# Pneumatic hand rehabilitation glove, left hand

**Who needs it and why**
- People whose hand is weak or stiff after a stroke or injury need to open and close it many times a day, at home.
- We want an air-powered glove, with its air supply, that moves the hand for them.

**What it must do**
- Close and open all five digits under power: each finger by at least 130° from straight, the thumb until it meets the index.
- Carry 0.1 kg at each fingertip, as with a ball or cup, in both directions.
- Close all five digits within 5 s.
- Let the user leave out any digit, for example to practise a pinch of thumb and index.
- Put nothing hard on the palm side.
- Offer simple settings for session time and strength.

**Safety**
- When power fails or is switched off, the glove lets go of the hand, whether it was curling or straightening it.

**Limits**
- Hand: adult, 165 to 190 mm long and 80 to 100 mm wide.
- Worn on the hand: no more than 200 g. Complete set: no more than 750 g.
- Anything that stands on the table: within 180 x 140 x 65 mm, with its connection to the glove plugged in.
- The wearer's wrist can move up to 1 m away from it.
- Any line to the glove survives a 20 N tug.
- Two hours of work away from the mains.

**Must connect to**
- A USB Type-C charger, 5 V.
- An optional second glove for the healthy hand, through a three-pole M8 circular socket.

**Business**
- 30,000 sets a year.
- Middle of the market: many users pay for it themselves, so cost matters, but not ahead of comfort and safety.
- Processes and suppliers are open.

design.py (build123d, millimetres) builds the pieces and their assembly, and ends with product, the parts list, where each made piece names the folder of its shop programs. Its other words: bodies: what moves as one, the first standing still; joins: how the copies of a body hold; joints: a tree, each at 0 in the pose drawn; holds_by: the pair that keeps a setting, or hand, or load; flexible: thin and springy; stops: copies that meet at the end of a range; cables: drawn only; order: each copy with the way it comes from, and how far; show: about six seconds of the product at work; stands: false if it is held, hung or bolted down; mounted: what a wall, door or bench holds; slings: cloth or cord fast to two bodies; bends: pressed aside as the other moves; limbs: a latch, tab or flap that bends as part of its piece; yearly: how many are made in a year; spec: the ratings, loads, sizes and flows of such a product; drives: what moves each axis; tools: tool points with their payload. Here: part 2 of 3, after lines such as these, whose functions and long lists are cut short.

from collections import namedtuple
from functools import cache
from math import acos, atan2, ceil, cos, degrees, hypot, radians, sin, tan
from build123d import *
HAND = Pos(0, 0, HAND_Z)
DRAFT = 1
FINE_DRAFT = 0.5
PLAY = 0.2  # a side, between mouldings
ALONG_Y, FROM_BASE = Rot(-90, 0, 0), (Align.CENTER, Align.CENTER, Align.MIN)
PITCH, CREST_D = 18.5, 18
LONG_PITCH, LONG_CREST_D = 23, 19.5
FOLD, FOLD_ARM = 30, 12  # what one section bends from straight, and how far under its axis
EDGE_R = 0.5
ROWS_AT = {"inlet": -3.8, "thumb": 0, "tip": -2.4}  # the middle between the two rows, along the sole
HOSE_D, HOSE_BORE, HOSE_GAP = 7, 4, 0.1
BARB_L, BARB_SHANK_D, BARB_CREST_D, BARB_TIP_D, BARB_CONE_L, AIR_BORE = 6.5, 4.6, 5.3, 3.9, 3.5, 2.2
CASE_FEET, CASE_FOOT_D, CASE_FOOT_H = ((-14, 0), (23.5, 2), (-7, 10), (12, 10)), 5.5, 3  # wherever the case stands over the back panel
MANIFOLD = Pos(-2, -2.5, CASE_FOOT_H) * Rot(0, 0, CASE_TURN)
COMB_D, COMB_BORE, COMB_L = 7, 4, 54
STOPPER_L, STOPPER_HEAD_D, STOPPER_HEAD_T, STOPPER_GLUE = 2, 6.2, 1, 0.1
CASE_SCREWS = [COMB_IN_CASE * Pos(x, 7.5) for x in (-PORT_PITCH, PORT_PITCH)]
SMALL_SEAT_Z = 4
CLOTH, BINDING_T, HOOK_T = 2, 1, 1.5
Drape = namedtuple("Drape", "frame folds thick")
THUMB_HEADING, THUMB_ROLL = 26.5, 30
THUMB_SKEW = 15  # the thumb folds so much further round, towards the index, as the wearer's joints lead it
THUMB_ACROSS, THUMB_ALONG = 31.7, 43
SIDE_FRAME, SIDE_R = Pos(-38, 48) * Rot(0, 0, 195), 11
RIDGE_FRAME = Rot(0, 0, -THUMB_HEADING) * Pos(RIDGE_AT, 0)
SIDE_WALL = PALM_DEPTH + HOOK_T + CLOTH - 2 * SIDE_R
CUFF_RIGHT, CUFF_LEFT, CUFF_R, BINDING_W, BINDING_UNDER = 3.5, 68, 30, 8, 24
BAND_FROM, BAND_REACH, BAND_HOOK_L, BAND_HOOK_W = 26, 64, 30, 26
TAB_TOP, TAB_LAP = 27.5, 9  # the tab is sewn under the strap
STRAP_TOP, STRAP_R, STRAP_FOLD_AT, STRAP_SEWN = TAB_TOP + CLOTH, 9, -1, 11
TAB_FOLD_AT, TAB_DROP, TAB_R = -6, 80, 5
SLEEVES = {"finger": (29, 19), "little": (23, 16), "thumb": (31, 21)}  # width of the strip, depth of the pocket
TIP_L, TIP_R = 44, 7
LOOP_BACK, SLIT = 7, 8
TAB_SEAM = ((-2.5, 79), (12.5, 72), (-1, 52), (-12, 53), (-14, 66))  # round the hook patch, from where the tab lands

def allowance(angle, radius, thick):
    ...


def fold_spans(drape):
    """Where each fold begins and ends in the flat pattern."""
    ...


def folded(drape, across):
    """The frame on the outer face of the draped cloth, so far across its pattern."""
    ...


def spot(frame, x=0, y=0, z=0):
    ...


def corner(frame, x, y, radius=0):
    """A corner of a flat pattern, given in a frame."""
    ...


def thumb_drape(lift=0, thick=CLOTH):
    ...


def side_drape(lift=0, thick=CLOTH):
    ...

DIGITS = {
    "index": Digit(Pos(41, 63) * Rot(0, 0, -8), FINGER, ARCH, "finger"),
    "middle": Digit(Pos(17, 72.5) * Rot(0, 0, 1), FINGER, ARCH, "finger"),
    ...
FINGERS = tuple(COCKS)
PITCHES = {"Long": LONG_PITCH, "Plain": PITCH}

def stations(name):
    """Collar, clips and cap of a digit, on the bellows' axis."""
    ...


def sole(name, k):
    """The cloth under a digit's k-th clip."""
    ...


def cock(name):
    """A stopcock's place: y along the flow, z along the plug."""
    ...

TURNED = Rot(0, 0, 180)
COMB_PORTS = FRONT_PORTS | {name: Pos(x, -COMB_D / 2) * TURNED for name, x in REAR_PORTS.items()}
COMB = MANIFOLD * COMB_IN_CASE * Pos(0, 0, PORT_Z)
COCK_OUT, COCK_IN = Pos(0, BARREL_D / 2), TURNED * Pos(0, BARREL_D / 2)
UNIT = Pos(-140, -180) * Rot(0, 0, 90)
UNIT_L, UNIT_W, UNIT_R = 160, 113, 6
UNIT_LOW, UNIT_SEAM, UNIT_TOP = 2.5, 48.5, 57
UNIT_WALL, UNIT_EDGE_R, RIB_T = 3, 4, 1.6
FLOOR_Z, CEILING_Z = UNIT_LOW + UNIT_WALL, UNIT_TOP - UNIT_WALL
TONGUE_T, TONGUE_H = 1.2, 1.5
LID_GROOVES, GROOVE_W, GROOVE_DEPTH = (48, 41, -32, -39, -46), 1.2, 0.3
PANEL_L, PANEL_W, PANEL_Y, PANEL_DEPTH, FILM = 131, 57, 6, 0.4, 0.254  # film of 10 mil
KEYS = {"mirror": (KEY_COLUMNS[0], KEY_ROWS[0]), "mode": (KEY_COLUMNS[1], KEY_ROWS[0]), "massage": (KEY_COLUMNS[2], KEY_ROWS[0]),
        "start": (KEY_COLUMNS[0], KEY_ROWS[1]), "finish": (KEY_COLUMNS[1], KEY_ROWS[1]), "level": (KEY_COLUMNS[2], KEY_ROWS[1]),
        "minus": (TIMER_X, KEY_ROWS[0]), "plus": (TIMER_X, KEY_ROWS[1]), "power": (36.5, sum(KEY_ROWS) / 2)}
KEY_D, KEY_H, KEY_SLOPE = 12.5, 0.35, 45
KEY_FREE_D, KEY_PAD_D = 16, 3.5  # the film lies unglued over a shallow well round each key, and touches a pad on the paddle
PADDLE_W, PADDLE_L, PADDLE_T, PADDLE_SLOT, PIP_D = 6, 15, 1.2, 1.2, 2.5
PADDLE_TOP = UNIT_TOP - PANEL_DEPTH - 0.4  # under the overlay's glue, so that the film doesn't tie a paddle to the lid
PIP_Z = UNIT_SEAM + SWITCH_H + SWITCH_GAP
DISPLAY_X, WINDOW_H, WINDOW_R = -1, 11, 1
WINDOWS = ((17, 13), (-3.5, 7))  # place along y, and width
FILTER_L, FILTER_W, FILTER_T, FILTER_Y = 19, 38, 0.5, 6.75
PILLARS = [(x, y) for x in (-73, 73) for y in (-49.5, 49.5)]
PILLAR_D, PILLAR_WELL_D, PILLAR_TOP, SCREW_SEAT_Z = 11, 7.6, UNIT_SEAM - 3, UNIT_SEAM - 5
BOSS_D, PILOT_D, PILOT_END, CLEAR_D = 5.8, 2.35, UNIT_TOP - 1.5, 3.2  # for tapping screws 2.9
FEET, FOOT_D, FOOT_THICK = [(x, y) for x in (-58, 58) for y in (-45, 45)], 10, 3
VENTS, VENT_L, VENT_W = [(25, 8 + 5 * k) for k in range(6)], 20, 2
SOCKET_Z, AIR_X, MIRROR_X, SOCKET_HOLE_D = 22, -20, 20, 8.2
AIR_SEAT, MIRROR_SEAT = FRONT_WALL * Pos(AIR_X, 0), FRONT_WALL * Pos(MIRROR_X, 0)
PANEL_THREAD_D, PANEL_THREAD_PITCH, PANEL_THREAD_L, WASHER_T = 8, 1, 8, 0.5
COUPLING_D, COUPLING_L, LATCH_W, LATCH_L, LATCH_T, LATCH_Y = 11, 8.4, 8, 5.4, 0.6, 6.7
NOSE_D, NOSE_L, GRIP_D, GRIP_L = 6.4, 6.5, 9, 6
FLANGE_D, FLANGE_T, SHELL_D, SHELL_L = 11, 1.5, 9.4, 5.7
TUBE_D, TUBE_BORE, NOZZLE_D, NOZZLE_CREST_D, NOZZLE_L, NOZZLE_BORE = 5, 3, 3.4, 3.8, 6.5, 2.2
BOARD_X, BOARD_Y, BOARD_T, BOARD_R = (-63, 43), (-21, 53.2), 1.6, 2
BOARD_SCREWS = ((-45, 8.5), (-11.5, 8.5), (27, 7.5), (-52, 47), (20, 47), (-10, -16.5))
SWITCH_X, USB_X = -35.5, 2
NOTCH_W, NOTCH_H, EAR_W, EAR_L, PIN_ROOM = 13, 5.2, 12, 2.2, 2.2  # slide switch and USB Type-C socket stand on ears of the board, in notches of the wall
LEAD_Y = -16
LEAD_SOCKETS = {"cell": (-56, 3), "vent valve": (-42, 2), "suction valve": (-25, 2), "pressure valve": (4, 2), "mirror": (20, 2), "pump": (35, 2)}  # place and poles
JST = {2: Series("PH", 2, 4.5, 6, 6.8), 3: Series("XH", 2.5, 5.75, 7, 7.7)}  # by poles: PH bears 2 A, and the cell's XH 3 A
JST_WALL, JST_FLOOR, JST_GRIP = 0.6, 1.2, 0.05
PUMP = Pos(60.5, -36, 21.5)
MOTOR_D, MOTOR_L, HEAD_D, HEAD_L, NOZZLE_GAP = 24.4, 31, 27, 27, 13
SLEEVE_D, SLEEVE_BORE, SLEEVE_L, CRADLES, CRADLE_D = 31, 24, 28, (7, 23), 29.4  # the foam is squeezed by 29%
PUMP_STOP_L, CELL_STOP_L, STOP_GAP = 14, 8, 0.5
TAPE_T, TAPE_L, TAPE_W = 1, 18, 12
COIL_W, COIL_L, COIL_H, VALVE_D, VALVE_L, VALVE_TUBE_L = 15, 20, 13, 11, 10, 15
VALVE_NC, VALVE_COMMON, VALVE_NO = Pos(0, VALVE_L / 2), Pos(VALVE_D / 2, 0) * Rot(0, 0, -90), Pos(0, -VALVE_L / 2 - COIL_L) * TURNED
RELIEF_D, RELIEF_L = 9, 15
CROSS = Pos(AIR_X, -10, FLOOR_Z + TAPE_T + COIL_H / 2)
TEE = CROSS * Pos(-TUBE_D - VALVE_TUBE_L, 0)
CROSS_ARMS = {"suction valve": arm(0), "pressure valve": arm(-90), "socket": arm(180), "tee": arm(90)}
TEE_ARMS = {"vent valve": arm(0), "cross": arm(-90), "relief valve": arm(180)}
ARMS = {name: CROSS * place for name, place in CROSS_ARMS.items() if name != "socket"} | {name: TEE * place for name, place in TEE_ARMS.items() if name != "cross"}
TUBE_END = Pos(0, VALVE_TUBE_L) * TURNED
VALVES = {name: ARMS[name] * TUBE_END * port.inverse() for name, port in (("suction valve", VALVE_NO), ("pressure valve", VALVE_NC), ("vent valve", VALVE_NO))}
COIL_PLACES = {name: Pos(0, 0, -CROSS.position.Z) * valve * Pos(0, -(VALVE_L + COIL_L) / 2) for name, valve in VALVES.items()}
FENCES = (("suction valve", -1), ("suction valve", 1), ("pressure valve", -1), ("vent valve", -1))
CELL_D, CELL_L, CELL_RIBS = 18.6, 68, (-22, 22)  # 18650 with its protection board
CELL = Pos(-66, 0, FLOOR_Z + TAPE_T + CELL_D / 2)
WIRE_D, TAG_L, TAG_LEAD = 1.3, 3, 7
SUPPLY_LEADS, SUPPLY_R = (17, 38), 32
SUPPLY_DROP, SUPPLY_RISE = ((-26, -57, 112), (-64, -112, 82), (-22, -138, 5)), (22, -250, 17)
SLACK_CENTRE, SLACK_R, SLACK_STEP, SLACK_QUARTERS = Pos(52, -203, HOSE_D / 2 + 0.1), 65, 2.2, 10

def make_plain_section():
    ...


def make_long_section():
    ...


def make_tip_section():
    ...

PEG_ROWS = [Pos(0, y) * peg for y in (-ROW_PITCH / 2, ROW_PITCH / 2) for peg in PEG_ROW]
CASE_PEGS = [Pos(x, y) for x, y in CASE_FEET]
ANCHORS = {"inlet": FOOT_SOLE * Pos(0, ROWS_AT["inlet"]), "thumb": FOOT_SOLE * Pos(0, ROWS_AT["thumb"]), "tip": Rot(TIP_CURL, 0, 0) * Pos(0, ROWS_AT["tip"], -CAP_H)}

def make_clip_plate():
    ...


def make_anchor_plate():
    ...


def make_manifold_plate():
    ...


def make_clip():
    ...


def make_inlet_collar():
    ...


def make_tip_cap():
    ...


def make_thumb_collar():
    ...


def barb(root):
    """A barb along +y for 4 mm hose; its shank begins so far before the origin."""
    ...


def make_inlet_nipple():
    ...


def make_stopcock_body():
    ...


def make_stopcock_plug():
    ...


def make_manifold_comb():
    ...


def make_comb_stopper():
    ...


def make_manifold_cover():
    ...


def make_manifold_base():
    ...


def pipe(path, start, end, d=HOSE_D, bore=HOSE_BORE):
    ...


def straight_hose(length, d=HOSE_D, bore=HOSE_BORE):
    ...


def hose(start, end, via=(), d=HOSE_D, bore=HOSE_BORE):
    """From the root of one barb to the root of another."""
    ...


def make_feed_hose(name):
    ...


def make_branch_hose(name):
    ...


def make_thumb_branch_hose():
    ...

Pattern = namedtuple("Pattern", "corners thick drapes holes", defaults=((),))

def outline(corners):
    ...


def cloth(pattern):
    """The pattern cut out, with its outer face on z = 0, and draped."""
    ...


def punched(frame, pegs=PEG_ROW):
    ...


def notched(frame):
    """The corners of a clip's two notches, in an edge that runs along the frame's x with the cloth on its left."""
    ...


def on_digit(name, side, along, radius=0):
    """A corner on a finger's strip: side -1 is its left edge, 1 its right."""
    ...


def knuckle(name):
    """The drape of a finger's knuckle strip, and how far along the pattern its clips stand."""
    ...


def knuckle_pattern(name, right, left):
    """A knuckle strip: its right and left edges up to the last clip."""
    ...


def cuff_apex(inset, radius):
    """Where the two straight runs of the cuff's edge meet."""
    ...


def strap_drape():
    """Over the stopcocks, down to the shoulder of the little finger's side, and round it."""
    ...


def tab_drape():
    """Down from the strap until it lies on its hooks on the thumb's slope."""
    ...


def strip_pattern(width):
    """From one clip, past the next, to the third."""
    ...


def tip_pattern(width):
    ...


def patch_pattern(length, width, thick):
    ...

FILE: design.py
def pocket_section(sleeve):
    """Outer radius and straight wall of what hangs under a strip."""
    width, depth = SLEEVES[sleeve]
    return width / 2, depth - width / 2


def loop_pattern(sleeve, right, left):
    """A band round the digit that ends at the pocket, and reaches so far back at each side; the slit between them lets the joint bend."""
    radius, wall = pocket_section(sleeve)
    girth = 2 * wall + allowance(180, radius, CLOTH)
    back = [(0, -right, 0), *[(girth / 2, -right, 0)] * (left != right), (girth, -left, 0)]
    corners = [*back, (girth, 0, 0), (girth - wall, 0, 0), (girth / 2, -1.3 * SLIT, radius), (wall, 0, 0), (0, 0, 0)]
    return Pattern(corners, CLOTH, [Drape(Location(), ((wall, 180, radius),), CLOTH)])


def pocket_form(sleeve, inset=0, beyond=0):
    """A fingertip, pad upwards, with its rim on z = 0; with an inset, the room in the pocket. Mouth and rim run on by beyond."""
    radius, wall = pocket_section(sleeve)
    with BuildPart() as form:
        with BuildSketch(Plane.XZ.offset(beyond)):
            with Locations((0, wall)):
                Circle(radius - inset)
                Rectangle(2 * radius, radius, align=(Align.CENTER, Align.MAX), mode=Mode.SUBTRACT)
                Rectangle(2 * (radius - inset), wall + beyond, align=(Align.CENTER, Align.MAX))
        extrude(amount=inset - beyond - TIP_L)
        fillet(form.faces().sort_by(Axis.Y)[-1].edges().sort_by(Axis.Z)[1:], TIP_R - inset)
    return form.part


def make_pocket(sleeve):
    """Heat-formed from the same laminate, so that its rim follows the strip's edge all round the tip."""
    outer, room = pocket_form(sleeve), pocket_form(sleeve, CLOTH)
    with BuildPart() as pocket:
        add(outer)
        add(room, mode=Mode.SUBTRACT)
    return pocket.part


ridge = lambda across, along, radius=0: corner(RIDGE_FRAME, across, along, radius)
side = lambda across, back, radius=0: corner(SIDE_FRAME, across, back, radius)
UNDER = fold_spans(thumb_drape())[-1][1]
WALL_END = fold_spans(side_drape())[-1][1] + SIDE_WALL
THUMB_HALF = SLEEVES["thumb"][0] / 2
THUMB_SEAM, THUMB_ROOT_END = 103, THUMB_ALONG + 2 * LONG_PITCH + 2 * PITCH
thumb_clip = lambda along: Pos(THUMB_ACROSS, THUMB_ALONG + along)  # across and along the ridge
# The gusset lets the thumb's root fold: its corners, across and along the ridge
GUSSET = [(THUMB_ACROSS - THUMB_HALF, THUMB_SEAM - 1, 0), (THUMB_ACROSS - THUMB_HALF, THUMB_ALONG + LONG_PITCH, 0), (UNDER + 15, THUMB_ALONG + LONG_PITCH, 0),
          (UNDER + 5, THUMB_SEAM - 6, 4), (THUMB_ACROSS + THUMB_HALF, THUMB_SEAM, 0)]
GUSSET_DRAPE = Drape(Location(), ((fold_spans(thumb_drape())[1][0], *thumb_drape().folds[1][1:]),), CLOTH)
THUMB_CROTCH = 117  # where the web's edge turns away from the thumb
LOOP_LENGTHS = {sleeve: (THUMB_ROOT_END - THUMB_SEAM, THUMB_ROOT_END - THUMB_CROTCH) if sleeve == "thumb" else (PITCH + LOOP_BACK,) * 2 for sleeve in SLEEVES}
# The seam between black and orange, from the little finger to the thumb
SEAM = [on_digit("little", -1, 12), on_digit("little", 1, 12), on_digit("little", 1, 26), (4, 83, 0), on_digit("index", -1, 17.5), (59, 79, 0),
        ridge(*GUSSET[0]), ridge(*GUSSET[-1])]
WEB_ROOT, RING_WEB, INDEX_WEB = (64, 96, 0), on_digit("ring", 1, knuckle("ring")[1][-1]), on_digit("index", -1, 62)
FINGER_CROTCH, WEB_SEAM_END = (31, 124, 2.5), (62.5, 91)  # beyond its seam the thumb web runs out to a point under the hem
WEB_EDGE = [ridge(THUMB_ACROSS - THUMB_HALF, THUMB_ROOT_END), ridge(THUMB_ACROSS - THUMB_HALF, 108, 8), ridge(-2, 108, 9), WEB_ROOT]
STRAP_END = [(31, 33, 0), (33.5, 58, 0)]
LAP_END = [(x - TAB_LAP, y - 0.8, 0) for x, y, _ in STRAP_END]
STRAP_FOOT = fold_spans(strap_drape())[-1][1] + STRAP_SEWN
TAB_LANDS = fold_spans(tab_drape())[-1][1]
HOOK_DRAPE = Drape(TURNED, ((0, THUMB_ROLL - TAB_DROP, TAB_R + HOOK_T),), HOOK_T)
BAND_DRAPE = Drape(Location(), ((SIDE_WALL / 2, 90, SIDE_R),), CLOTH)
BAND_UNDER = fold_spans(BAND_DRAPE)[-1][1]
BINDING_DRAPES = [thumb_drape(BINDING_T, BINDING_T), side_drape(BINDING_T, BINDING_T)]
BINDING_RIGHT, BINDING_LEFT = (fold_spans(drape)[-1][1] + more for drape, more in zip(BINDING_DRAPES, (BINDING_UNDER, SIDE_WALL)))

BACK_HOLES = [hole for name in FINGERS for hole in punched(DIGITS[name].seat * Pos(0, ROWS_AT["inlet"]), PEG_ROWS)] + punched(
    RIDGE_FRAME * thumb_clip(-ROWS_AT["thumb"]), PEG_ROWS) + punched(MANIFOLD, CASE_PEGS)

PATTERNS = {
    "Back panel": Pattern([cuff_apex(0, CUFF_R), ridge(UNDER + BINDING_UNDER + 4, CUFF_RIGHT), ridge(UNDER + 56, -12, 8), ridge(UNDER + 70, 18, 10), ridge(UNDER + 22, 44, 30),
                           ridge(*GUSSET[2]), *notched(RIDGE_FRAME * thumb_clip(LONG_PITCH) * TURNED), ridge(*GUSSET[1]),
                           *SEAM[-2::-1], side(WALL_END - SIDE_WALL / 2, -10, 6), side(WALL_END - SIDE_WALL / 2 + 7, BAND_FROM - 8),
                           side(WALL_END - SIDE_WALL / 2, BAND_FROM), side(WALL_END - SIDE_WALL / 2, CUFF_LEFT)], CLOTH, [thumb_drape(), side_drape()], BACK_HOLES),
    "Thumb gusset": Pattern([*GUSSET[:2], *notched(thumb_clip(LONG_PITCH)), *GUSSET[2:]], CLOTH, [GUSSET_DRAPE], punched(thumb_clip(2 * LONG_PITCH))),
    "Cuff binding": Pattern([cuff_apex(0, CUFF_R), ridge(BINDING_RIGHT, CUFF_RIGHT), ridge(BINDING_RIGHT, CUFF_RIGHT + BINDING_W), cuff_apex(BINDING_W, CUFF_R + BINDING_W),
                             side(BINDING_LEFT - SIDE_WALL / 2, CUFF_LEFT - BINDING_W), side(BINDING_LEFT - SIDE_WALL / 2, CUFF_LEFT)], BINDING_T, BINDING_DRAPES),
    "Wrist band": Pattern([(0, BAND_FROM, 0), (BAND_UNDER + BAND_REACH, BAND_FROM + 4, 14), (BAND_UNDER + BAND_REACH, CUFF_LEFT - 4, 14), (0, CUFF_LEFT, 0)], CLOTH, [BAND_DRAPE]),
    "Little knuckle strip": knuckle_pattern("little", [SEAM[1]], [SEAM[0]]),
    "Ring knuckle strip": knuckle_pattern("ring", [SEAM[3]], [SEAM[2]]),
    "Middle knuckle strip": knuckle_pattern("middle", [SEAM[4], INDEX_WEB, FINGER_CROTCH], [RING_WEB, SEAM[3]]),
    "Index knuckle strip": knuckle_pattern("index", [SEAM[5], WEB_ROOT], [SEAM[4]]),
    "Thumb web": Pattern([*SEAM[5:], ridge(THUMB_ACROSS + THUMB_HALF, THUMB_ROOT_END), *notched(RIDGE_FRAME * Pos(THUMB_ACROSS, THUMB_ROOT_END) * TURNED), *WEB_EDGE], CLOTH,
                         [Drape(RIDGE_FRAME, thumb_drape().folds[:1], CLOTH)], punched(RIDGE_FRAME * thumb_clip(2 * LONG_PITCH + PITCH))),
    "Finger strip": strip_pattern(SLEEVES["finger"][0]),
    "Little strip": strip_pattern(SLEEVES["little"][0]),
    **{f"{sleeve.title()} tip strip": tip_pattern(width) for sleeve, (width, _) in SLEEVES.items()},
    **{f"{sleeve.title()} loop": loop_pattern(sleeve, *backs) for sleeve, backs in LOOP_LENGTHS.items()},
    "Strap": Pattern([*STRAP_END, (-2, 54.5, 200), side(STRAP_FOLD_AT, 0), side(STRAP_FOOT, 2, 2), side(STRAP_FOOT, 28, 2), side(STRAP_FOLD_AT, 29), (0, 28, 200)], CLOTH, [strap_drape()]),
    "Strap tab": Pattern([LAP_END[0], STRAP_END[0], ridge(TAB_FOLD_AT, 47), ridge(TAB_LANDS - 4, 49), ridge(TAB_LANDS + 6, 45, 5), ridge(TAB_LANDS + 21, 74, 14), ridge(TAB_LANDS + 10, 89, 12),
                          ridge(TAB_LANDS - 12, 82, 10), ridge(TAB_FOLD_AT + 1, 70, 6), STRAP_END[1], LAP_END[1]], CLOTH, [tab_drape()]),
    "Tab hook patch": Pattern([(x + (1 if x > 0 else -1), y + (1 if y > 60 else -1), 2) for x, y in TAB_SEAM], HOOK_T, [HOOK_DRAPE]),
    "Band hook patch": patch_pattern(BAND_HOOK_L, BAND_HOOK_W, HOOK_T),
    "Foam tape": patch_pattern(TAPE_W, TAPE_L, TAPE_T),
    "Display filter": patch_pattern(FILTER_L, FILTER_W, FILTER_T),
}


def make_cloth(name):
    return cloth(PATTERNS[name])


# ---- Pump unit ----

def shell_form(way, inset=0):
    """The lid (way 1) or the base (way -1) as a solid; with an inset, the room inside it."""
    depth = UNIT_TOP - UNIT_SEAM if way > 0 else UNIT_SEAM - UNIT_LOW
    seam = Plane.XY.offset(UNIT_SEAM)
    with BuildPart() as form:
        with BuildSketch(seam):
            RectangleRounded(UNIT_L - 2 * inset, UNIT_W - 2 * inset, UNIT_R - inset)
        extrude(amount=way * (depth - inset))
        draft(form.faces().sort_by(Axis.Z)[1:-1], seam, way * DRAFT)
        fillet(form.faces().sort_by(Axis.Z)[-1 if way > 0 else 0].edges(), UNIT_EDGE_R - inset)
    return form.part


def back_notches(height, grow=0):
    """Room in the back wall for the switch and the charging plug."""
    with BuildPart() as notches:
        with BuildSketch(Plane.XY.offset(UNIT_SEAM)):
            with Locations(*[(x, UNIT_W / 2) for x in (SWITCH_X, USB_X)]):
                Rectangle(NOTCH_W + grow, 3 * UNIT_WALL)
        extrude(amount=height, taper=2 * DRAFT)
    return notches.part


def lid_outside():
    outer, slot = shell_form(1), paddle_plan(PADDLE_SLOT)
    with BuildPart() as lid:
        add(outer)
        with BuildSketch(Plane.XY.offset(UNIT_TOP)):
            with Locations((0, PANEL_Y)):
                Rectangle(PANEL_L + 0.6, PANEL_W + 0.6)
        extrude(amount=-PANEL_DEPTH, mode=Mode.SUBTRACT)
        with BuildSketch(Plane.XY.offset(UNIT_TOP - PANEL_DEPTH)):
            with Locations((DISPLAY_X, FILTER_Y)):
                RectangleRounded(FILTER_L + 0.4, FILTER_W + 0.4, 2)
        extrude(amount=-FILTER_T, mode=Mode.SUBTRACT)
        with BuildSketch(Plane.XY.offset(PADDLE_TOP)):
            with Locations(*KEYS.values()):
                add(slot)
                Circle(KEY_FREE_D / 2)
        extrude(amount=UNIT_TOP - PADDLE_TOP, mode=Mode.SUBTRACT)
        with Locations(*[(x, y, PADDLE_TOP) for x, y in KEYS.values()]):
            Cylinder(KEY_PAD_D / 2, UNIT_TOP - PANEL_DEPTH + KEY_H - PADDLE_TOP, align=FROM_BASE)
        with Locations(*[(0, y, UNIT_TOP) for y in LID_GROOVES]):
            Box(UNIT_L, GROOVE_W, 2 * GROOVE_DEPTH, mode=Mode.SUBTRACT)
    return lid.part


def window_profiles():
    with BuildSketch() as windows:
        for y, width in WINDOWS:
            with Locations((DISPLAY_X, y)):
                RectangleRounded(width, WINDOW_H, WINDOW_R)
    return windows.sketch


def paddle_plan(grow):
    """A key's paddle, which bends about its root at -y and so presses its switch."""
    with BuildSketch() as plan:
        with Locations((0, -PADDLE_L)):
            Rectangle(PADDLE_W + 2 * grow, PADDLE_L + PADDLE_W / 2 + grow, align=(Align.CENTER, Align.MIN))
        fillet(plan.vertices().group_by(Axis.Y)[-1], EDGE_R + grow)
    return plan.sketch


def make_unit_lid():
    outer, room, windows, notches = lid_outside(), shell_form(1, UNIT_WALL), window_profiles(), back_notches(NOTCH_H)
    slot, paddle, pip, under = paddle_plan(PADDLE_SLOT), paddle_plan(0), Circle(PIP_D / 2), Plane.XY.offset(PADDLE_TOP - PADDLE_T)
    ceiling, pump, cell = Plane.XY.offset(CEILING_Z), PUMP.position, CELL.position
    with BuildPart() as lid:
        add(outer)
        add(room, mode=Mode.SUBTRACT)
        with BuildSketch(Plane.XY.offset(UNIT_SEAM)):  # the rebate for the base's tongue
            inset = UNIT_WALL - TONGUE_T - PLAY
            RectangleRounded(UNIT_L - 2 * inset, UNIT_W - 2 * inset, UNIT_R - inset)
        extrude(amount=TONGUE_H + PLAY, mode=Mode.SUBTRACT)
        add(notches, mode=Mode.SUBTRACT)
        for places, foot in ((PILLARS, PILLAR_TOP), (BOARD_SCREWS, UNIT_SEAM)):
            with BuildSketch(ceiling):
                with Locations(*places):
                    Circle(BOSS_D / 2)
            extrude(amount=foot - CEILING_Z, taper=FINE_DRAFT)
            with BuildSketch(Plane.XY.offset(foot)):
                with Locations(*places):
                    Circle(PILOT_D / 2)
            extrude(amount=PILOT_END - foot, taper=FINE_DRAFT, mode=Mode.SUBTRACT)
        with BuildSketch(ceiling):  # ribs that press the pump into its cradles
            with Locations(*[(pump.X, pump.Y + y) for y in CRADLES]):
                Rectangle(MOTOR_D * 0.75, RIB_T)
        extrude(amount=pump.Z + MOTOR_D / 2 - CEILING_Z, taper=FINE_DRAFT)
        with Locations(PUMP * Rot(90, 0, 0)):
            Cylinder(CRADLE_D / 2, MOTOR_L, align=(Align.CENTER, Align.CENTER, Align.MAX), mode=Mode.SUBTRACT)
        with BuildSketch(ceiling):  # the stop in front of the pump's head
            with Locations((pump.X, pump.Y + MOTOR_L + HEAD_L + STOP_GAP)):
                Rectangle(RIB_T, PUMP_STOP_L, align=(Align.CENTER, Align.MIN))
        extrude(amount=pump.Z + TUBE_D - CEILING_Z, taper=FINE_DRAFT)
        with BuildSketch(ceiling):  # crossed ribs that keep the cell in its cradles
            with Locations(*[(cell.X, y) for y in CELL_RIBS]):
                Rectangle(RIB_T, CELL_STOP_L)
                Rectangle(3 * RIB_T, RIB_T)
        extrude(amount=cell.Z + CELL_D / 2 + STOP_GAP - CEILING_Z, taper=FINE_DRAFT)
        with BuildSketch(ceiling):
            add(windows)
        extrude(amount=UNIT_WALL, mode=Mode.SUBTRACT)
        with BuildSketch(ceiling):
            with Locations(*KEYS.values()):
                add(slot)
        extrude(amount=PADDLE_TOP - CEILING_Z, mode=Mode.SUBTRACT)
        for plane, shape, height in ((under, paddle, PADDLE_T), (under, pip, PIP_Z - under.origin.Z)):
            with BuildSketch(plane):
                with Locations(*KEYS.values()):
                    add(shape)
            extrude(amount=height)
    return lid.part


def base_outside():
    outer = shell_form(-1)
    with BuildPart() as base:
        add(outer)
        with BuildSketch(Plane.XY.offset(UNIT_LOW)):
            with Locations(*PILLARS):
                Circle(PILLAR_WELL_D / 2)
        extrude(amount=SCREW_SEAT_Z - UNIT_LOW, taper=DRAFT, mode=Mode.SUBTRACT)
        with Locations(*FEET):
            Cylinder(FOOT_D / 2 + 0.3, 2 * FOOT_THICK, mode=Mode.SUBTRACT)
    return base.part


def socket_holes():
    with BuildPart() as holes:
        with Locations(*[(x, -UNIT_W / 2, SOCKET_Z) for x in (AIR_X, MIRROR_X)]):
            Cylinder(SOCKET_HOLE_D / 2, 4 * UNIT_WALL, rotation=(90, 0, 0))
    return holes.part


def make_unit_base():
    outer, room, holes, gaps = base_outside(), shell_form(-1, UNIT_WALL), socket_holes(), back_notches(TONGUE_H, 1)
    floor, pump, cell = Plane.XY.offset(FLOOR_Z), PUMP.position, CELL.position
    with BuildPart() as inside:
        with BuildSketch(floor):
            with Locations(*PILLARS):
                Circle(PILLAR_D / 2)
        extrude(amount=PILLAR_TOP + 1 - FLOOR_Z, taper=DRAFT)
        for centre, places, diameter, top in ((pump, CRADLES, CRADLE_D, pump.Z - 3), (cell, CELL_RIBS, CELL_D + 2 * PLAY, cell.Z - 2)):
            with BuildSketch(floor):
                with Locations(*[(centre.X + (2 if centre.X > 0 else -2), centre.Y + y) for y in places]):
                    Rectangle(diameter + 8, RIB_T)
            extrude(amount=top - FLOOR_Z, taper=FINE_DRAFT)
            with Locations(*[Pos(centre) * Pos(0, y) * ALONG_Y for y in places]):
                Cylinder(diameter / 2, 2 * RIB_T, mode=Mode.SUBTRACT)
        with BuildSketch(floor):  # the stop behind the pump's motor
            with Locations((pump.X, pump.Y - STOP_GAP)):
                Rectangle(RIB_T, PUMP_STOP_L, align=(Align.CENTER, Align.MAX))
        extrude(amount=pump.Z - TUBE_D - FLOOR_Z, taper=FINE_DRAFT)
        with BuildSketch(floor):  # stops at the cell's ends, and fences beside the valves' coils
            with Locations(*[(cell.X, way * (CELL_L / 2 + STOP_GAP + CELL_STOP_L / 2)) for way in (-1, 1)]):
                Rectangle(RIB_T, CELL_STOP_L)
            with Locations(*[COIL_PLACES[name] * Pos(way * ((COIL_W + RIB_T) / 2 + PLAY), 0) for name, way in FENCES]):
                Rectangle(RIB_T, COIL_L - 4)
        extrude(amount=COIL_H / 2, taper=FINE_DRAFT)
    with BuildPart() as hollow:
        add(room)
        add(inside.part, mode=Mode.SUBTRACT)
    with BuildPart() as base:
        add(outer)
        add(hollow.part, mode=Mode.SUBTRACT)
        with BuildSketch(Plane.XY.offset(UNIT_SEAM)):  # the tongue that locates the lid
            for inset, mode in ((UNIT_WALL - TONGUE_T, Mode.ADD), (UNIT_WALL, Mode.SUBTRACT)):
                RectangleRounded(UNIT_L - 2 * inset, UNIT_W - 2 * inset, UNIT_R - inset, mode=mode)
        extrude(amount=TONGUE_H)
        add(gaps, mode=Mode.SUBTRACT)
        with Locations(*[(x, UNIT_W / 2, UNIT_SEAM) for x in (SWITCH_X, USB_X)]):
            Box(NOTCH_W, 3 * UNIT_WALL, 2 * (BOARD_T + 0.3), mode=Mode.SUBTRACT)
        with BuildSketch(Plane.XY.offset(UNIT_SEAM)):  # room for the switch's soldered legs
            with Locations((SWITCH_X, UNIT_W / 2 - UNIT_WALL)):
                Rectangle(EAR_W, UNIT_WALL)
        extrude(amount=-BOARD_T - PIN_ROOM, taper=DRAFT, mode=Mode.SUBTRACT)
        with BuildSketch(Plane.XY.offset(PILLAR_TOP)):  # the lid's bosses centre in these
            with Locations(*PILLARS):
                Circle(BOSS_D / 2 + PLAY)
        extrude(amount=1, taper=-10, mode=Mode.SUBTRACT)
        with Locations(*PILLARS):
            Hole(CLEAR_D / 2)
        with BuildSketch(Plane.XY.offset(UNIT_LOW)):
            with Locations(*VENTS):
                SlotOverall(VENT_L, VENT_W)
        extrude(amount=UNIT_WALL, taper=-DRAFT, mode=Mode.SUBTRACT)
        add(holes, mode=Mode.SUBTRACT)
    return base.part


def key_domes(grow):
    with BuildPart() as domes:
        with Locations(*[(x, y, grow) for x, y in KEYS.values()]):
            radius = KEY_D / 2 + grow * tan(radians(45 - KEY_SLOPE / 2))
            Cone(radius, radius - KEY_H * tan(radians(KEY_SLOPE)), KEY_H, align=FROM_BASE)
    return domes.part


def make_overlay():
    over, under, windows = key_domes(FILM), key_domes(0), window_profiles()
    with BuildPart() as overlay:
        with BuildSketch():
            with Locations((0, PANEL_Y)):
                Rectangle(PANEL_L, PANEL_W)
            add(windows, mode=Mode.SUBTRACT)
        extrude(amount=FILM)
        add(over)
        add(under, mode=Mode.SUBTRACT)
    return overlay.part


def board_corners():
    (left, right), (front, back) = BOARD_X, BOARD_Y
    ears = [(x + way * EAR_W / 2, back + reach, 0.6) for x in (USB_X, SWITCH_X) for way, reach in ((1, 0), (1, EAR_L), (-1, EAR_L), (-1, 0))]
    return [(left, front, BOARD_R), (right, front, BOARD_R), (right, back, BOARD_R), *ears, (left, back, BOARD_R)]


def make_board():
    shape = outline(board_corners())
    with BuildPart() as board:
        with BuildSketch():
            add(shape)
            with Locations(*BOARD_SCREWS):
                Circle(CLEAR_D / 2, mode=Mode.SUBTRACT)
        extrude(amount=BOARD_T)
    return board.part


def make_pump_sleeve():
    with BuildPart() as sleeve:
        with BuildSketch(Plane.XZ):
            Circle(SLEEVE_D / 2)
            Circle(SLEEVE_BORE / 2, mode=Mode.SUBTRACT)
        extrude(amount=-SLEEVE_L)
    return sleeve.part


# ---- Bought parts ----

PUMP_NOZZLES = {"pressure valve": Pos(-NOZZLE_GAP / 2, MOTOR_L + HEAD_L), "suction valve": Pos(NOZZLE_GAP / 2, MOTOR_L + HEAD_L)}
PUMP_TAGS, VALVE_TAGS = [Pos(x, -TAG_L) for x in (-8, 8)], [Pos(x, -VALVE_L / 2 - COIL_L - TAG_L) for x in (-5, 5)]
SPIGOT = Pos(0, 0, -PANEL_THREAD_L) * ALONG_Y
MIRROR_TAGS = [SPIGOT * TURNED * Pos(x, -TAG_L) for x in (-1.7, 1.7)]
LATCH_Z = COUPLING_L - 1


def nozzles(places, sunk, bored):
    """Barbed spigots for 3 mm tube, and their bores."""
    with BuildPart() as spigot:
        with BuildSketch():
            Polygon((0, -sunk), (NOZZLE_D / 2, -sunk), (NOZZLE_D / 2, NOZZLE_L / 2), (NOZZLE_CREST_D / 2, NOZZLE_L / 2), (TUBE_BORE / 2 + 0.1, NOZZLE_L), (0, NOZZLE_L), align=None)
        revolve(axis=Axis.Y)
    with BuildPart() as spigots:
        with Locations(*places):
            add(spigot.part)
    with BuildPart() as bores:
        with Locations(*[place * Pos(0, -bored) * ALONG_Y for place in places]):
            Cylinder(NOZZLE_BORE / 2, NOZZLE_L + bored, align=FROM_BASE)
    return spigots.part, bores.part


def make_pump():
    spigots, bores = nozzles(PUMP_NOZZLES.values(), 1, 5)
    with BuildPart() as pump:
        with Locations(ALONG_Y):
            Cylinder(MOTOR_D / 2, MOTOR_L, align=FROM_BASE)
        with Locations(Pos(0, MOTOR_L) * ALONG_Y):
            Cylinder(HEAD_D / 2, HEAD_L, align=FROM_BASE)
        fillet([pump.faces().sort_by(Axis.Y)[k].edge() for k in (0, -1)], 1)
        with Locations(*[Pos(0, MOTOR_L + HEAD_L * k / 4, 0) * ALONG_Y for k in (2, 3)]):  # seams of crank case, cup block and port head
            Torus(HEAD_D / 2, 0.4, mode=Mode.SUBTRACT)
        with Locations(Pos(0, -1.5) * ALONG_Y):
            Cylinder(3.2, 1.5, align=FROM_BASE)
        with Locations(*PUMP_TAGS):
            Box(0.4, TAG_L, 2, align=(Align.CENTER, Align.MIN, Align.CENTER))
        add(spigots)
        add(bores, mode=Mode.SUBTRACT)
    return pump.part


def make_solenoid_valve():
    spigots, bores = nozzles((VALVE_NC, VALVE_COMMON, VALVE_NO), 1, 2)
    with BuildPart() as valve:
        with Locations((0, -(VALVE_L + COIL_L) / 2)):
            Box(COIL_W, COIL_L, COIL_H)
            Box(COIL_W, COIL_L - 3, COIL_H - 2, mode=Mode.SUBTRACT)
            Cylinder(COIL_H / 2 - 0.8, COIL_L, rotation=(90, 0, 0))
        Cylinder(VALVE_D / 2, VALVE_L, rotation=(90, 0, 0))
        with Locations(*VALVE_TAGS):
            Box(0.4, TAG_L, 2, align=(Align.CENTER, Align.MIN, Align.CENTER))
        add(spigots)
        add(bores, mode=Mode.SUBTRACT)
    return valve.part

def make_relief_valve():
    spigot, bore = nozzles([Location()], 1, 2)
    with BuildPart() as valve:
        with BuildSketch(Plane.XZ):
            Circle(RELIEF_D / 2)
        extrude(amount=RELIEF_L)
        chamfer(valve.edges().filter_by(GeomType.CIRCLE), EDGE_R)
        with Locations(Plane.XZ.offset(RELIEF_L)):  # the outlet
            Hole(NOZZLE_BORE / 2, 2)
        add(spigot)
        add(bore, mode=Mode.SUBTRACT)
    return valve.part


def tube_fitting(arms):
    spigots, bores = nozzles(arms.values(), 1, TUBE_D / 2 + 0.3)
    with BuildPart() as fitting:
        Box(TUBE_D, TUBE_D, TUBE_D)
        add(spigots)
        add(bores, mode=Mode.SUBTRACT)
    return fitting.part


def make_tee():
    return tube_fitting(TEE_ARMS)


def make_cross():
    return tube_fitting(CROSS_ARMS)


def make_cell():
    with BuildPart() as cell:
        Cylinder(CELL_D / 2, CELL_L, rotation=(90, 0, 0))
        fillet(cell.edges().filter_by(GeomType.CIRCLE), 0.8)
    return cell.part


def make_lead_socket(poles):
    _, pitch, width, height, _ = JST[poles]
    with BuildPart() as socket:
        Box((poles + 1) * pitch, width, height, align=FROM_BASE)
        with Locations((0, 0, JST_FLOOR)):
            Box((poles + 1) * pitch - 2 * JST_WALL, width - 2 * JST_WALL, height, align=FROM_BASE, mode=Mode.SUBTRACT)
        with Locations((0, width / 2, 2)):  # the key
            Box(pitch, 2 * JST_WALL, height, align=FROM_BASE, mode=Mode.SUBTRACT)
    return socket.part


def make_lead_plug(poles):
    _, pitch, width, _, height = JST[poles]
    with BuildPart() as plug:
        with Locations((0, 0, JST_FLOOR)):
            Box((poles + 1) * pitch - 2 * JST_WALL + JST_GRIP, width - 2 * JST_WALL + JST_GRIP, height, align=FROM_BASE)
        with Locations((0, width / 2 - JST_WALL, JST_FLOOR + 1)):
            Box(pitch - 0.2, JST_WALL, height - 1, align=FROM_BASE)
    return plug.part


def make_screw(d, length, head_d, head_h):
    with BuildPart() as screw:
        with BuildSketch(Plane.XZ):
            Polygon((0, -length), (d / 10, -length), (d / 2, 0.8 * d - length), (d / 2, 0), (head_d / 2, 0), (head_d / 2, 0.58 * head_h), (head_d / 3, head_h), (0, head_h), align=None)
        revolve(axis=Axis.Z)
        with BuildSketch(Plane.XY.offset(head_h)):
            Rectangle(d, d / 5)
            Rectangle(d / 5, d)
        extrude(amount=-head_h / 2, mode=Mode.SUBTRACT)
    return screw.part


def make_panel_nut():
    with BuildPart() as nut:
        with BuildSketch():
            RegularPolygon(6.5, 6, major_radius=False)
            Circle(PANEL_THREAD_D / 2, mode=Mode.SUBTRACT)
        extrude(amount=4)
    return nut.part


def make_wave_washer():
    with BuildPart() as washer:
        Cylinder(8, WASHER_T, align=FROM_BASE)
        Hole(4.2)
    return washer.part


def make_coupling_body():
    spigot, bore = nozzles([SPIGOT], 1, PANEL_THREAD_L + COUPLING_L)
    with BuildPart() as body:
        Cylinder(COUPLING_D / 2, COUPLING_L, align=FROM_BASE)
        chamfer(body.faces().sort_by(Axis.Z)[-1].edges(), EDGE_R)
        Cylinder(PANEL_THREAD_D / 2, PANEL_THREAD_L, align=(Align.CENTER, Align.CENTER, Align.MAX))
        add(spigot)
        add(bore, mode=Mode.SUBTRACT)
        with Locations((0, 0, COUPLING_L)):
            Hole(NOSE_D / 2, NOSE_L)
        with Locations((0, NOSE_D / 2 + EDGE_R, LATCH_Z)):
            Box(NOSE_D, COUPLING_D, LATCH_T, align=(Align.CENTER, Align.MIN, Align.CENTER), mode=Mode.SUBTRACT)
    return body.part


def make_coupling_latch():
    with BuildPart() as latch:
        with BuildSketch(Plane.XZ.offset(-LATCH_Y)):
            with Locations((0, LATCH_Z + (LATCH_T - LATCH_L) / 2)):
                Circle(LATCH_W / 2 + 0.3)
                Rectangle(2 * LATCH_W, LATCH_L, mode=Mode.INTERSECT)
        extrude(amount=-LATCH_T)
        with Locations((0, NOSE_D / 2 + EDGE_R, LATCH_Z)):
            Box(NOSE_D, LATCH_Y - NOSE_D / 2 - EDGE_R, LATCH_T, align=(Align.CENTER, Align.MIN, Align.CENTER))
    return latch.part


def make_coupling_insert():
    spout = barb(0)
    with BuildPart() as insert:
        with BuildSketch():
            Polygon((0, -NOSE_L), (NOSE_D / 2, -NOSE_L), (NOSE_D / 2, 0), (GRIP_D / 2, 0), (GRIP_D / 2, GRIP_L), (0, GRIP_L), align=None)
            with Locations((GRIP_D / 2 + 1, GRIP_L / 2)):  # the waist that fingers grip
                Circle(GRIP_L / 3 + 0.3, mode=Mode.SUBTRACT)
        revolve(axis=Axis.Y)
        with Locations((0, GRIP_L)):
            add(spout)
        with Locations(Plane.XZ):
            Hole(AIR_BORE / 2)
    return insert.part


def make_mirror_socket():
    with BuildPart() as socket:
        with BuildSketch(Plane.XZ):
            thread, rear = PANEL_THREAD_D / 2, -PANEL_THREAD_L
            Polygon((0, rear), (thread, rear), (thread, 0), (FLANGE_D / 2, 0), (FLANGE_D / 2, FLANGE_T), (SHELL_D / 2, FLANGE_T), (SHELL_D / 2, SHELL_L),
                    (thread - EDGE_R, SHELL_L), (thread - EDGE_R, 0), (2.6, 0), (2.6, SHELL_L), (0, SHELL_L), align=None)
        revolve(axis=Axis.Z)
        with Locations((0, 0, SHELL_L)):
            with PolarLocations(1.7, 3, start_angle=90):
                Hole(0.5, SHELL_L)
        with Locations(*MIRROR_TAGS):
            Box(1, TAG_L, 1, align=(Align.CENTER, Align.MIN, Align.CENTER))
    return socket.part


def make_rubber_foot():
    with BuildPart() as foot:
        Cone(4.2, FOOT_D / 2, FOOT_THICK, align=(Align.CENTER, Align.CENTER, Align.MAX))
    return foot.part


PLUG = AIR_SEAT * Pos(0, 0, COUPLING_L) * Rot(90, 0, 0)
PUMP_TUBE_RUNS = {"pressure valve": ((42, 45, 15), (13, 29, 12)), "suction valve": ((56, 45, 23), (20, 43, 20))}


def make_pump_tube(valve):
    return hose(PUMP * PUMP_NOZZLES[valve], VALVES[valve] * VALVE_COMMON, PUMP_TUBE_RUNS[valve], TUBE_D, TUBE_BORE)


def make_valve_tube():
    return straight_hose(VALVE_TUBE_L, TUBE_D, TUBE_BORE)


def make_socket_tube():
    return hose(CROSS * CROSS_ARMS["socket"], AIR_SEAT * SPIGOT, (), TUBE_D, TUBE_BORE)


def make_supply_hose():
    start, end = HAND * COMB * COMB_PORTS["supply"], UNIT * PLUG * Pos(0, GRIP_L)
    radii = [SLACK_R - k * SLACK_STEP for k in range(SLACK_QUARTERS + 1)]
    coil = [spot(SLACK_CENTRE * Rot(0, 0, -90 * k), radii[k + 1], radii[k]) for k in range(SLACK_QUARTERS)]
    bends = [SUPPLY_R, 4 * SUPPLY_R, SUPPLY_R, SUPPLY_R, *[radius - SLACK_STEP for radius in radii[1:]], SUPPLY_R, SUPPLY_R]
    path = FilletPolyline(spot(start, y=HOSE_GAP), spot(start, y=SUPPLY_LEADS[0]), *SUPPLY_DROP, *coil, SUPPLY_RISE, spot(end, y=SUPPLY_LEADS[1]), spot(end, y=HOSE_GAP), radius=bends)
    return pipe(path, start, end)


# ---- Where the copies lie ----

SECTIONS = [(name, k, kind) for name, digit in DIGITS.items() for k, kind in enumerate(digit.sections, 1)]
CLIPS = [(name, k) for name, k, kind in SECTIONS if kind != "Tip"]
LONG_FINGERS = ("index", "middle", "ring")


def section_places(wanted):
    return [HAND * stations(name)[k - 1] * Rot(-DIGITS[name].rest[k - 1] / 2, 0, 0) for name, k, kind in SECTIONS if kind == wanted]


def from_tip(name, clips):
    """The cloth under the clip that stands so many places before the cap."""
    return HAND * sole(name, len(DIGITS[name].sections) - clips)


def loop_place(name):
    return from_tip(name, 2) * Pos(pocket_section(DIGITS[name].sleeve)[0], 0, -CLOTH) * Rot(0, 90, 0)


def pocket_place(name):
    return from_tip(name, 2) * Pos(0, 0, -CLOTH) * Rot(0, 180, 0)


def anchor_place(name, k):
    """The plate under a digit's collar or cap."""
    if k:
        return HAND * stations(name)[k] * ANCHORS["tip"]
    return HAND * stations(name)[0] * (TURNED * ANCHORS["thumb"] if name == "thumb" else ANCHORS["inlet"])


ANCHORED = [(name, k) for name, digit in DIGITS.items() for k in (0, len(digit.sections))]
BAND = HAND * folded(side_drape(), WALL_END - SIDE_WALL / 2)
TAB = HAND * Pos(0, 0, TAB_TOP)
STRAP = HAND * Pos(0, 0, STRAP_TOP)
UPSIDE_DOWN = Rot(180, 0, 0)
LEADS = {name: Pos(x, LEAD_Y, UNIT_SEAM - BOARD_T) * UPSIDE_DOWN for name, (x, _) in LEAD_SOCKETS.items()}
TWO_POLE = [name for name, (_, poles) in LEAD_SOCKETS.items() if poles == 2]
TAPED = [*COIL_PLACES.values(), Pos(CELL.position.X, 0)]
PANEL_SEATS = [UNIT * seat * Pos(0, 0, -UNIT_WALL) * UPSIDE_DOWN for seat in (AIR_SEAT, MIRROR_SEAT)]

if __name__ == "__main__":
    cut = {name: make_cloth(name) for name in PATTERNS}
    plain, long, tip = make_plain_section(), make_long_section(), make_tip_section()
    clip, collar, cap, nipple = make_clip(), make_inlet_collar(), make_tip_cap(), make_inlet_nipple()
    clip_plate, anchor_plate, finger_pocket = make_clip_plate(), make_anchor_plate(), make_pocket("finger")
    cock_body, cock_plug, stopper = make_stopcock_body(), make_stopcock_plug(), make_comb_stopper()
    small_screw, board_screw, case_screw = make_screw(2.2, 6.5, 4.2, 1.8), make_screw(2.9, 8, 5.5, 2.4), make_screw(2.9, 9.5, 5.5, 2.4)
    valve, valve_tube, socket, plug = make_solenoid_valve(), make_valve_tube(), make_lead_socket(2), make_lead_plug(2)
    washer, nut, foot = make_wave_washer(), make_panel_nut(), make_rubber_foot()
    assembly = Compound(children=[
        HAND * cut["Back panel"],  # Back panel-1
        HAND * Pos(0, 0, BINDING_T) * cut["Cuff binding"],  # Cuff binding-1
        BAND * cut["Wrist band"],  # Wrist band-1
        BAND * folded(BAND_DRAPE, BAND_UNDER + BAND_REACH - BAND_HOOK_L * 2 / 3) * Pos(0, (BAND_FROM + CUFF_LEFT) / 2, -CLOTH) * cut["Band hook patch"],  # Band hook patch-1
        HAND * cut["Index knuckle strip"],  # Index knuckle strip-1
        HAND * cut["Middle knuckle strip"],  # Middle knuckle strip-1
        HAND * cut["Ring knuckle strip"],  # Ring knuckle strip-1
        HAND * cut["Little knuckle strip"],  # Little knuckle strip-1
        HAND * folded(thumb_drape(), THUMB_ACROSS) * Pos(-THUMB_ACROSS, 0) * cut["Thumb gusset"],  # Thumb gusset-1
        HAND * cut["Thumb web"],  # Thumb web-1
        *[from_tip(name, 4) * cut["Finger strip"] for name in LONG_FINGERS],  # Finger strip
        from_tip("little", 4) * cut["Little strip"],  # Little strip-1
        *[from_tip(name, 2) * cut["Finger tip strip"] for name in LONG_FINGERS],  # Finger tip strip
        from_tip("little", 2) * cut["Little tip strip"],  # Little tip strip-1
        from_tip("thumb", 2) * cut["Thumb tip strip"],  # Thumb tip strip-1
        *[loop_place(name) * cut["Finger loop"] for name in LONG_FINGERS],  # Finger loop
        loop_place("little") * cut["Little loop"],  # Little loop-1
        loop_place("thumb") * cut["Thumb loop"],  # Thumb loop-1
        *[pocket_place(name) * finger_pocket for name in LONG_FINGERS],  # Finger pocket
        pocket_place("little") * make_pocket("little"),  # Little pocket-1
        pocket_place("thumb") * make_pocket("thumb"),  # Thumb pocket-1
        STRAP * cut["Strap"],  # Strap-1
        TAB * cut["Strap tab"],  # Strap tab-1
        TAB * folded(tab_drape(), TAB_LANDS) * Pos(0, 0, -CLOTH) * cut["Tab hook patch"],  # Tab hook patch-1
        *[place * plain for place in section_places("Plain")],  # Plain section
        *[place * long for place in section_places("Long")],  # Long section
        *[place * tip for place in section_places("Tip")],  # Tip section
        *[HAND * stations(name)[k] * clip for name, k in CLIPS],  # Clip
        *[HAND * stations(name)[-1] * cap for name in DIGITS],  # Tip cap
        *[HAND * stations(name)[0] * collar for name in DIGITS if name != "thumb"],  # Inlet collar
        HAND * stations("thumb")[0] * TURNED * make_thumb_collar(),  # Thumb collar-1
        *[HAND * sole(name, k) * clip_plate for name, k in CLIPS],  # Clip plate
        *[anchor_place(name, k) * anchor_plate for name, k in ANCHORED],  # Anchor plate
        *[HAND * stations(name)[0] * nipple for name in DIGITS],  # Inlet nipple
        *[HAND * cock(name) * cock_body for name in DIGITS],  # Stopcock body
        *[HAND * cock(name) * cock_plug for name in DIGITS],  # Stopcock plug
        HAND * MANIFOLD * Pos(0, 0, -CASE_FOOT_H) * make_manifold_plate(),  # Manifold plate-1
        HAND * MANIFOLD * make_manifold_base(),  # Manifold base-1
        HAND * MANIFOLD * make_manifold_cover(),  # Manifold cover-1
        HAND * COMB * make_manifold_comb(),  # Manifold comb-1
        *[HAND * COMB * Pos(way * (COMB_L / 2 + STOPPER_GLUE), 0) * Rot(0, -way * 90, 0) * stopper for way in (-1, 1)],  # Comb stopper
        HAND * make_feed_hose("index"),  # Index feed hose-1
        HAND * make_feed_hose("middle"),  # Middle feed hose-1
        HAND * make_feed_hose("ring"),  # Ring feed hose-1
        HAND * make_feed_hose("little"),  # Little feed hose-1
        HAND * make_feed_hose("thumb"),  # Thumb feed hose-1
        HAND * make_branch_hose("index"),  # Index branch hose-1
        HAND * make_branch_hose("middle"),  # Middle branch hose-1
        HAND * make_branch_hose("ring"),  # Ring branch hose-1
        HAND * make_branch_hose("little"),  # Little branch hose-1
        HAND * cock("thumb") * COCK_OUT * make_thumb_branch_hose(),  # Thumb branch hose-1
        *[HAND * MANIFOLD * place * Pos(0, 0, SMALL_SEAT_Z) * UPSIDE_DOWN * small_screw for place in CASE_SCREWS],  # Manifold screw
        make_supply_hose(),  # Supply hose-1
        UNIT * PLUG * make_coupling_insert(),  # Coupling insert-1
        UNIT * make_unit_base(),  # Unit base-1
        UNIT * make_unit_lid(),  # Unit lid-1
        UNIT * Pos(0, 0, UNIT_TOP - PANEL_DEPTH) * make_overlay(),  # Overlay-1
        UNIT * Pos(DISPLAY_X, FILTER_Y, UNIT_TOP - PANEL_DEPTH) * cut["Display filter"],  # Display filter-1
        UNIT * Pos(0, 0, UNIT_SEAM - BOARD_T) * make_board(),  # Board-1
        *[UNIT * Pos(x, y, UNIT_SEAM - BOARD_T) * UPSIDE_DOWN * board_screw for x, y in BOARD_SCREWS],  # Board screw
        *[UNIT * LEADS[name] * socket for name in TWO_POLE],  # Lead socket
        *[UNIT * LEADS[name] * plug for name in TWO_POLE],  # Lead plug
        UNIT * LEADS["cell"] * make_lead_socket(3),  # Cell socket-1
        UNIT * LEADS["cell"] * make_lead_plug(3),  # Cell plug-1
        UNIT * AIR_SEAT * make_coupling_body(),  # Coupling body-1
        UNIT * AIR_SEAT * make_coupling_latch(),  # Coupling latch-1
        UNIT * MIRROR_SEAT * make_mirror_socket(),  # Mirror socket-1
        *[place * washer for place in PANEL_SEATS],  # Wave washer
        *[place * Pos(0, 0, WASHER_T) * nut for place in PANEL_SEATS],  # Panel nut
        UNIT * PUMP * make_pump(),  # Pump-1
        UNIT * PUMP * Pos(0, (MOTOR_L - SLEEVE_L) / 2) * make_pump_sleeve(),  # Pump sleeve-1
        *[UNIT * place * valve for place in VALVES.values()],  # Solenoid valve
        UNIT * ARMS["relief valve"] * TUBE_END * make_relief_valve(),  # Relief valve-1
        UNIT * CROSS * make_cross(),  # Cross-1
        UNIT * TEE * make_tee(),  # Tee-1
        *[UNIT * place * valve_tube for place in ARMS.values()],  # Valve tube
        UNIT * make_pump_tube("suction valve"),  # Suction tube-1
        UNIT * make_pump_tube("pressure valve"),  # Pressure tube-1
        UNIT * make_socket_tube(),  # Socket tube-1
        UNIT * CELL * make_cell(),  # Cell-1
        *[UNIT * Pos(0, 0, FLOOR_Z + TAPE_T) * place * cut["Foam tape"] for place in TAPED],  # Foam tape
        *[UNIT * Pos(x, y, SCREW_SEAT_Z) * UPSIDE_DOWN * case_screw for x, y in PILLARS],  # Case screw
        *[UNIT * Pos(x, y, FOOT_THICK) * foot for x, y in FEET],  # Rubber foot
    ])


# ---- The product ----

def numbered(keys, piece):
    """The copy's name for each key, counted as the assembly counts them."""
    names, pieces = {}, []
    for key in keys:
        pieces.append(piece(key))
        names[key] = f"{pieces[-1]}-{pieces.count(pieces[-1])}"
    return names


def copies(piece, count):
    return [f"{piece}-{k + 1}" for k in range(count)]


def made(material, finish, *names):
    return {name: {"folder": name.lower().replace(" ", "_"), "material": material, "finish": finish} for name in names}


def way(frame, x=0, y=0, z=0):
    return spot(frame, x, y, z) - frame.position


def put(names, frame, direction, travel):
    return {"put": names if isinstance(names, list) else [names], "from": way(frame, *direction), "travel": travel}


UP, DOWN, AHEAD, BACK = (0, 0, 1), (0, 0, -1), (0, 1, 0), (0, -1, 0)
LAST = {name: len(digit.sections) for name, digit in DIGITS.items()}
sleeve_of = lambda name: DIGITS[name].sleeve.title()
SECTION = numbered([(name, k) for name, k, _ in SECTIONS], lambda key: f"{DIGITS[key[0]].sections[key[1] - 1]} section")
COLLAR = numbered(DIGITS, lambda name: "Thumb collar" if name == "thumb" else "Inlet collar")
CAP, NIPPLE, COCK_BODY, COCK_PLUG = (numbered(DIGITS, lambda _: piece) for piece in ("Tip cap", "Inlet nipple", "Stopcock body", "Stopcock plug"))
HOLDER = numbered(CLIPS, lambda _: "Clip") | {(name, 0): COLLAR[name] for name in DIGITS} | {(name, LAST[name]): CAP[name] for name in DIGITS}
KNUCKLE = numbered(DIGITS, lambda name: "Thumb web" if name == "thumb" else f"{name.title()} knuckle strip")
STRIP = numbered([name for name in DIGITS if name != "thumb"], lambda name: f"{sleeve_of(name)} strip")
TIP_STRIP, LOOP, POCKET = (numbered(DIGITS, lambda name: f"{sleeve_of(name)} {piece}") for piece in ("tip strip", "loop", "pocket"))
PLATE = numbered(CLIPS, lambda _: "Clip plate") | numbered(ANCHORED, lambda _: "Anchor plate")
FEED, BRANCH = (numbered(DIGITS, lambda name: f"{name.title()} {part} hose") for part in ("feed", "branch"))
LEAD_SOCKET, LEAD_PLUG = (numbered(LEADS, lambda name: f"{'Cell' if name == 'cell' else 'Lead'} {part}") for part in ("socket", "plug"))
SOLENOID, VALVE_TUBE = numbered(VALVES, lambda _: "Solenoid valve"), numbered(ARMS, lambda _: "Valve tube")
AIR_PART = SOLENOID | {"tee": "Tee-1", "relief valve": "Relief valve-1"}
FOAM_TAPES = copies("Foam tape", len(TAPED))
PUMP_TUBE = {"suction valve": "Suction tube-1", "pressure valve": "Pressure tube-1"}
COUPLING = [f"Coupling {part}-1" for part in ("body", "latch", "insert")]
FOLDS = [(name, k) for name, k, _ in SECTIONS if k > 1]
# Where two knuckle strips meet, from the black panel to the web between their digits
KNUCKLE_SEAMS = {("little", "ring"): (SEAM[2], on_digit("little", 1, knuckle("little")[1][-1])), ("ring", "middle"): (SEAM[3], RING_WEB),
                 ("middle", "index"): (SEAM[4], on_digit("index", -1, knuckle("index")[1][-1])), ("index", "thumb"): (SEAM[5], WEB_SEAM_END)}


def link(name, k):
    return f"{name} link {k}" if k > 1 else "hand"


def strips(name):
    """A digit's strips from the hand outwards, each with the links at its two ends and the clips that stand on it."""
    last = LAST[name]
    span = lambda strip, first, end: (strip, first, end, range(first, end + 1))
    inner = [("Thumb gusset-1", 1, 3, (1, 2)), (KNUCKLE[name], 1, 4, (3, 4))] if name == "thumb" else [span(KNUCKLE[name], 1, last - 4), span(STRIP[name], last - 4, last - 2)]
    return [*inner, span(TIP_STRIP[name], last - 2, last)]


def fold_joint(name, k):
    rest, kind = DIGITS[name].rest[k - 1], DIGITS[name].sections[k - 1]
    frame = HAND * stations(name)[k - 1] * Rot(-rest / 2, THUMB_SKEW * (name == "thumb"), 0)
    return {"name": f"{name} {k}", "type": "hinge", "on": link(name, k - 1), "moves": link(name, k), "at": spot(frame, 0, PITCHES.get(kind, PITCH) / 2, -FOLD_ARM),
            "axis": way(frame, -1), "range": [-rest, FOLD - rest], "flexes": SECTION[name, k]}


def grasp(bends):
    return {f"{name} {k}": bends[name] - DIGITS[name].rest[k - 1] for name, k in FOLDS if name in bends}


def pressed(*line):
    return [[a, b, "press"] for a, b in zip(line, line[1:])]


bodies = {"hand": ["Back panel-1"]} | {link(name, k): [SECTION[name, k], HOLDER[name, k], PLATE[name, k]] for name, k in FOLDS} | {f"{name} lever": [COCK_PLUG[name]] for name in DIGITS}
slings, joins = [], []
for name in DIGITS:
    last, hung = LAST[name], {strips(name)[-2][0]: LOOP[name], TIP_STRIP[name]: POCKET[name]}
    for strip, first, end, clips in strips(name):
        pieces = [strip, *([hung[strip]] if strip in hung else [])]
        carrier = first if name in FINGERS and strip == KNUCKLE[name] else end - 1  # sewn side to side, the knuckle strips belong to the hand
        bodies[link(name, carrier)] += pieces
        slings.append([strip, link(name, first), link(name, end)])
        joins += [[piece, strip, "sew"] for piece in pieces[1:]] + [[PLATE[name, k], strip, "glue"] for k in clips if k in (first, carrier, end)]
    slings.append([POCKET[name], link(name, last - 3), link(name, last - 1)])
    joins += [[LOOP[name], POCKET[name], "sew"], [KNUCKLE[name], "Back panel-1", "sew"], [PLATE[name, 0], "Back panel-1", "glue"]]
    joins += [[PLATE[name, k], HOLDER[name, k], "glue"] for k in range(last + 1)]
    joins += [[HOLDER[name, k], SECTION[name, section], "press"] for k in range(1, last) for section in (k, k + 1)]
    joins += [[SECTION[name, k], SECTION[name, k + 1], "weld"] for k in range(1, last)]
    joins += [[NIPPLE[name], SECTION[name, 1], "glue"], [NIPPLE[name], COLLAR[name], "glue"], [SECTION[name, 1], COLLAR[name], "glue"], [SECTION[name, last], CAP[name], "glue"]]
    joins += pressed("Manifold comb-1", FEED[name], COCK_BODY[name], BRANCH[name], NIPPLE[name])
joins += [[KNUCKLE[left], KNUCKLE[right], "sew"] for left, right in KNUCKLE_SEAMS]
joins += [["Thumb gusset-1", piece, "sew"] for piece in ("Back panel-1", "Thumb web-1")] + [[PLATE["thumb", 1], "Back panel-1", "glue"]]
joins += [join for name in ARMS for join in pressed("Cross-1" if name in CROSS_ARMS else "Tee-1", VALVE_TUBE[name], AIR_PART[name])]
joins += [join for name, tube in PUMP_TUBE.items() for join in pressed("Pump-1", tube, SOLENOID[name])]
joins += pressed("Cross-1", "Socket tube-1", "Coupling body-1") + pressed("Coupling insert-1", "Supply hose-1", "Manifold comb-1") + pressed("Pump sleeve-1", "Pump-1")
joins += [[piece, COUPLING[0], "snap"] for piece in COUPLING[1:]]
joins += [[piece, "Back panel-1", "sew"] for piece in ("Cuff binding-1", "Wrist band-1", "Strap-1")]
joins += [["Band hook patch-1", "Wrist band-1", "sew"], ["Strap tab-1", "Strap-1", "sew"], ["Tab hook patch-1", "Strap tab-1", "sew"]]
joins += [["Manifold plate-1", piece, "glue"] for piece in ("Manifold base-1", "Back panel-1")]
joins += [[stopper, "Manifold comb-1", "glue"] for stopper in copies("Comb stopper", 2)] + [[piece, "Unit lid-1", "glue"] for piece in ("Overlay-1", "Display filter-1")]
joins += [[piece, "Unit base-1", "glue"] for piece in copies("Rubber foot", 4) + FOAM_TAPES]
joins += [[tape, piece, "glue"] for tape, piece in zip(FOAM_TAPES, [*SOLENOID.values(), "Cell-1"])]
joins += [join for name in LEADS for join in ([LEAD_SOCKET[name], "Board-1", "solder"], [LEAD_PLUG[name], LEAD_SOCKET[name], "press"])]


def cloth_steps(name):
    """Strips, pocket and loop are sewn while the glove is still all cloth."""
    return [*[put(strip, sole(name, end), AHEAD, 15) for strip, _, end, _ in strips(name)],
            *[put(piece, sole(name, LAST[name] - 2), DOWN, 25) for piece in (POCKET[name], LOOP[name])]]


def actuator_steps(name):
    """In a jig, each cuff gets its clip and is pushed over the neck before it, wet with solvent. The actuator is leak-tested with collar and cap."""
    places, last = stations(name), LAST[name]
    steps = [{"put": [COLLAR[name]]}, put(NIPPLE[name], places[0], AHEAD, 15), put(SECTION[name, 1], places[0], AHEAD, 10)]
    for k in range(1, last):
        fold = f"{name} fold {k + 1}"
        steps += [{"group": fold, "steps": [{"put": [SECTION[name, k + 1]]}, put(HOLDER[name, k], places[k], BACK, 8)]}, put(f"@{fold}", places[k], AHEAD, 10)]
    steps.append(put(CAP[name], places[last], AHEAD, 12))
    return [{"group": f"{name} actuator", "steps": steps}, {"put": [f"@{name} actuator"], "path": [way(places[0], z=3), way(places[0], y=30), way(places[0], z=60)]}]


def plate_steps(name):
    """From the fingertip to the wrist, each plate goes in on a flat anvil with cement on its pegs, and its holder is pressed down on it."""
    last, steps = LAST[name], []
    for k in range(last, -1, -1):
        frame = sole(name, min(k, last - 1))
        back = (k + 4) * LONG_PITCH if name == "thumb" else (k + 4.5 - last) * PITCH
        steps.append({"put": [PLATE[name, k]], "path": [way(frame, z=-5), *([way(frame, y=-back)] if back > PITCH else []), way(frame, z=-50)]})
    return steps
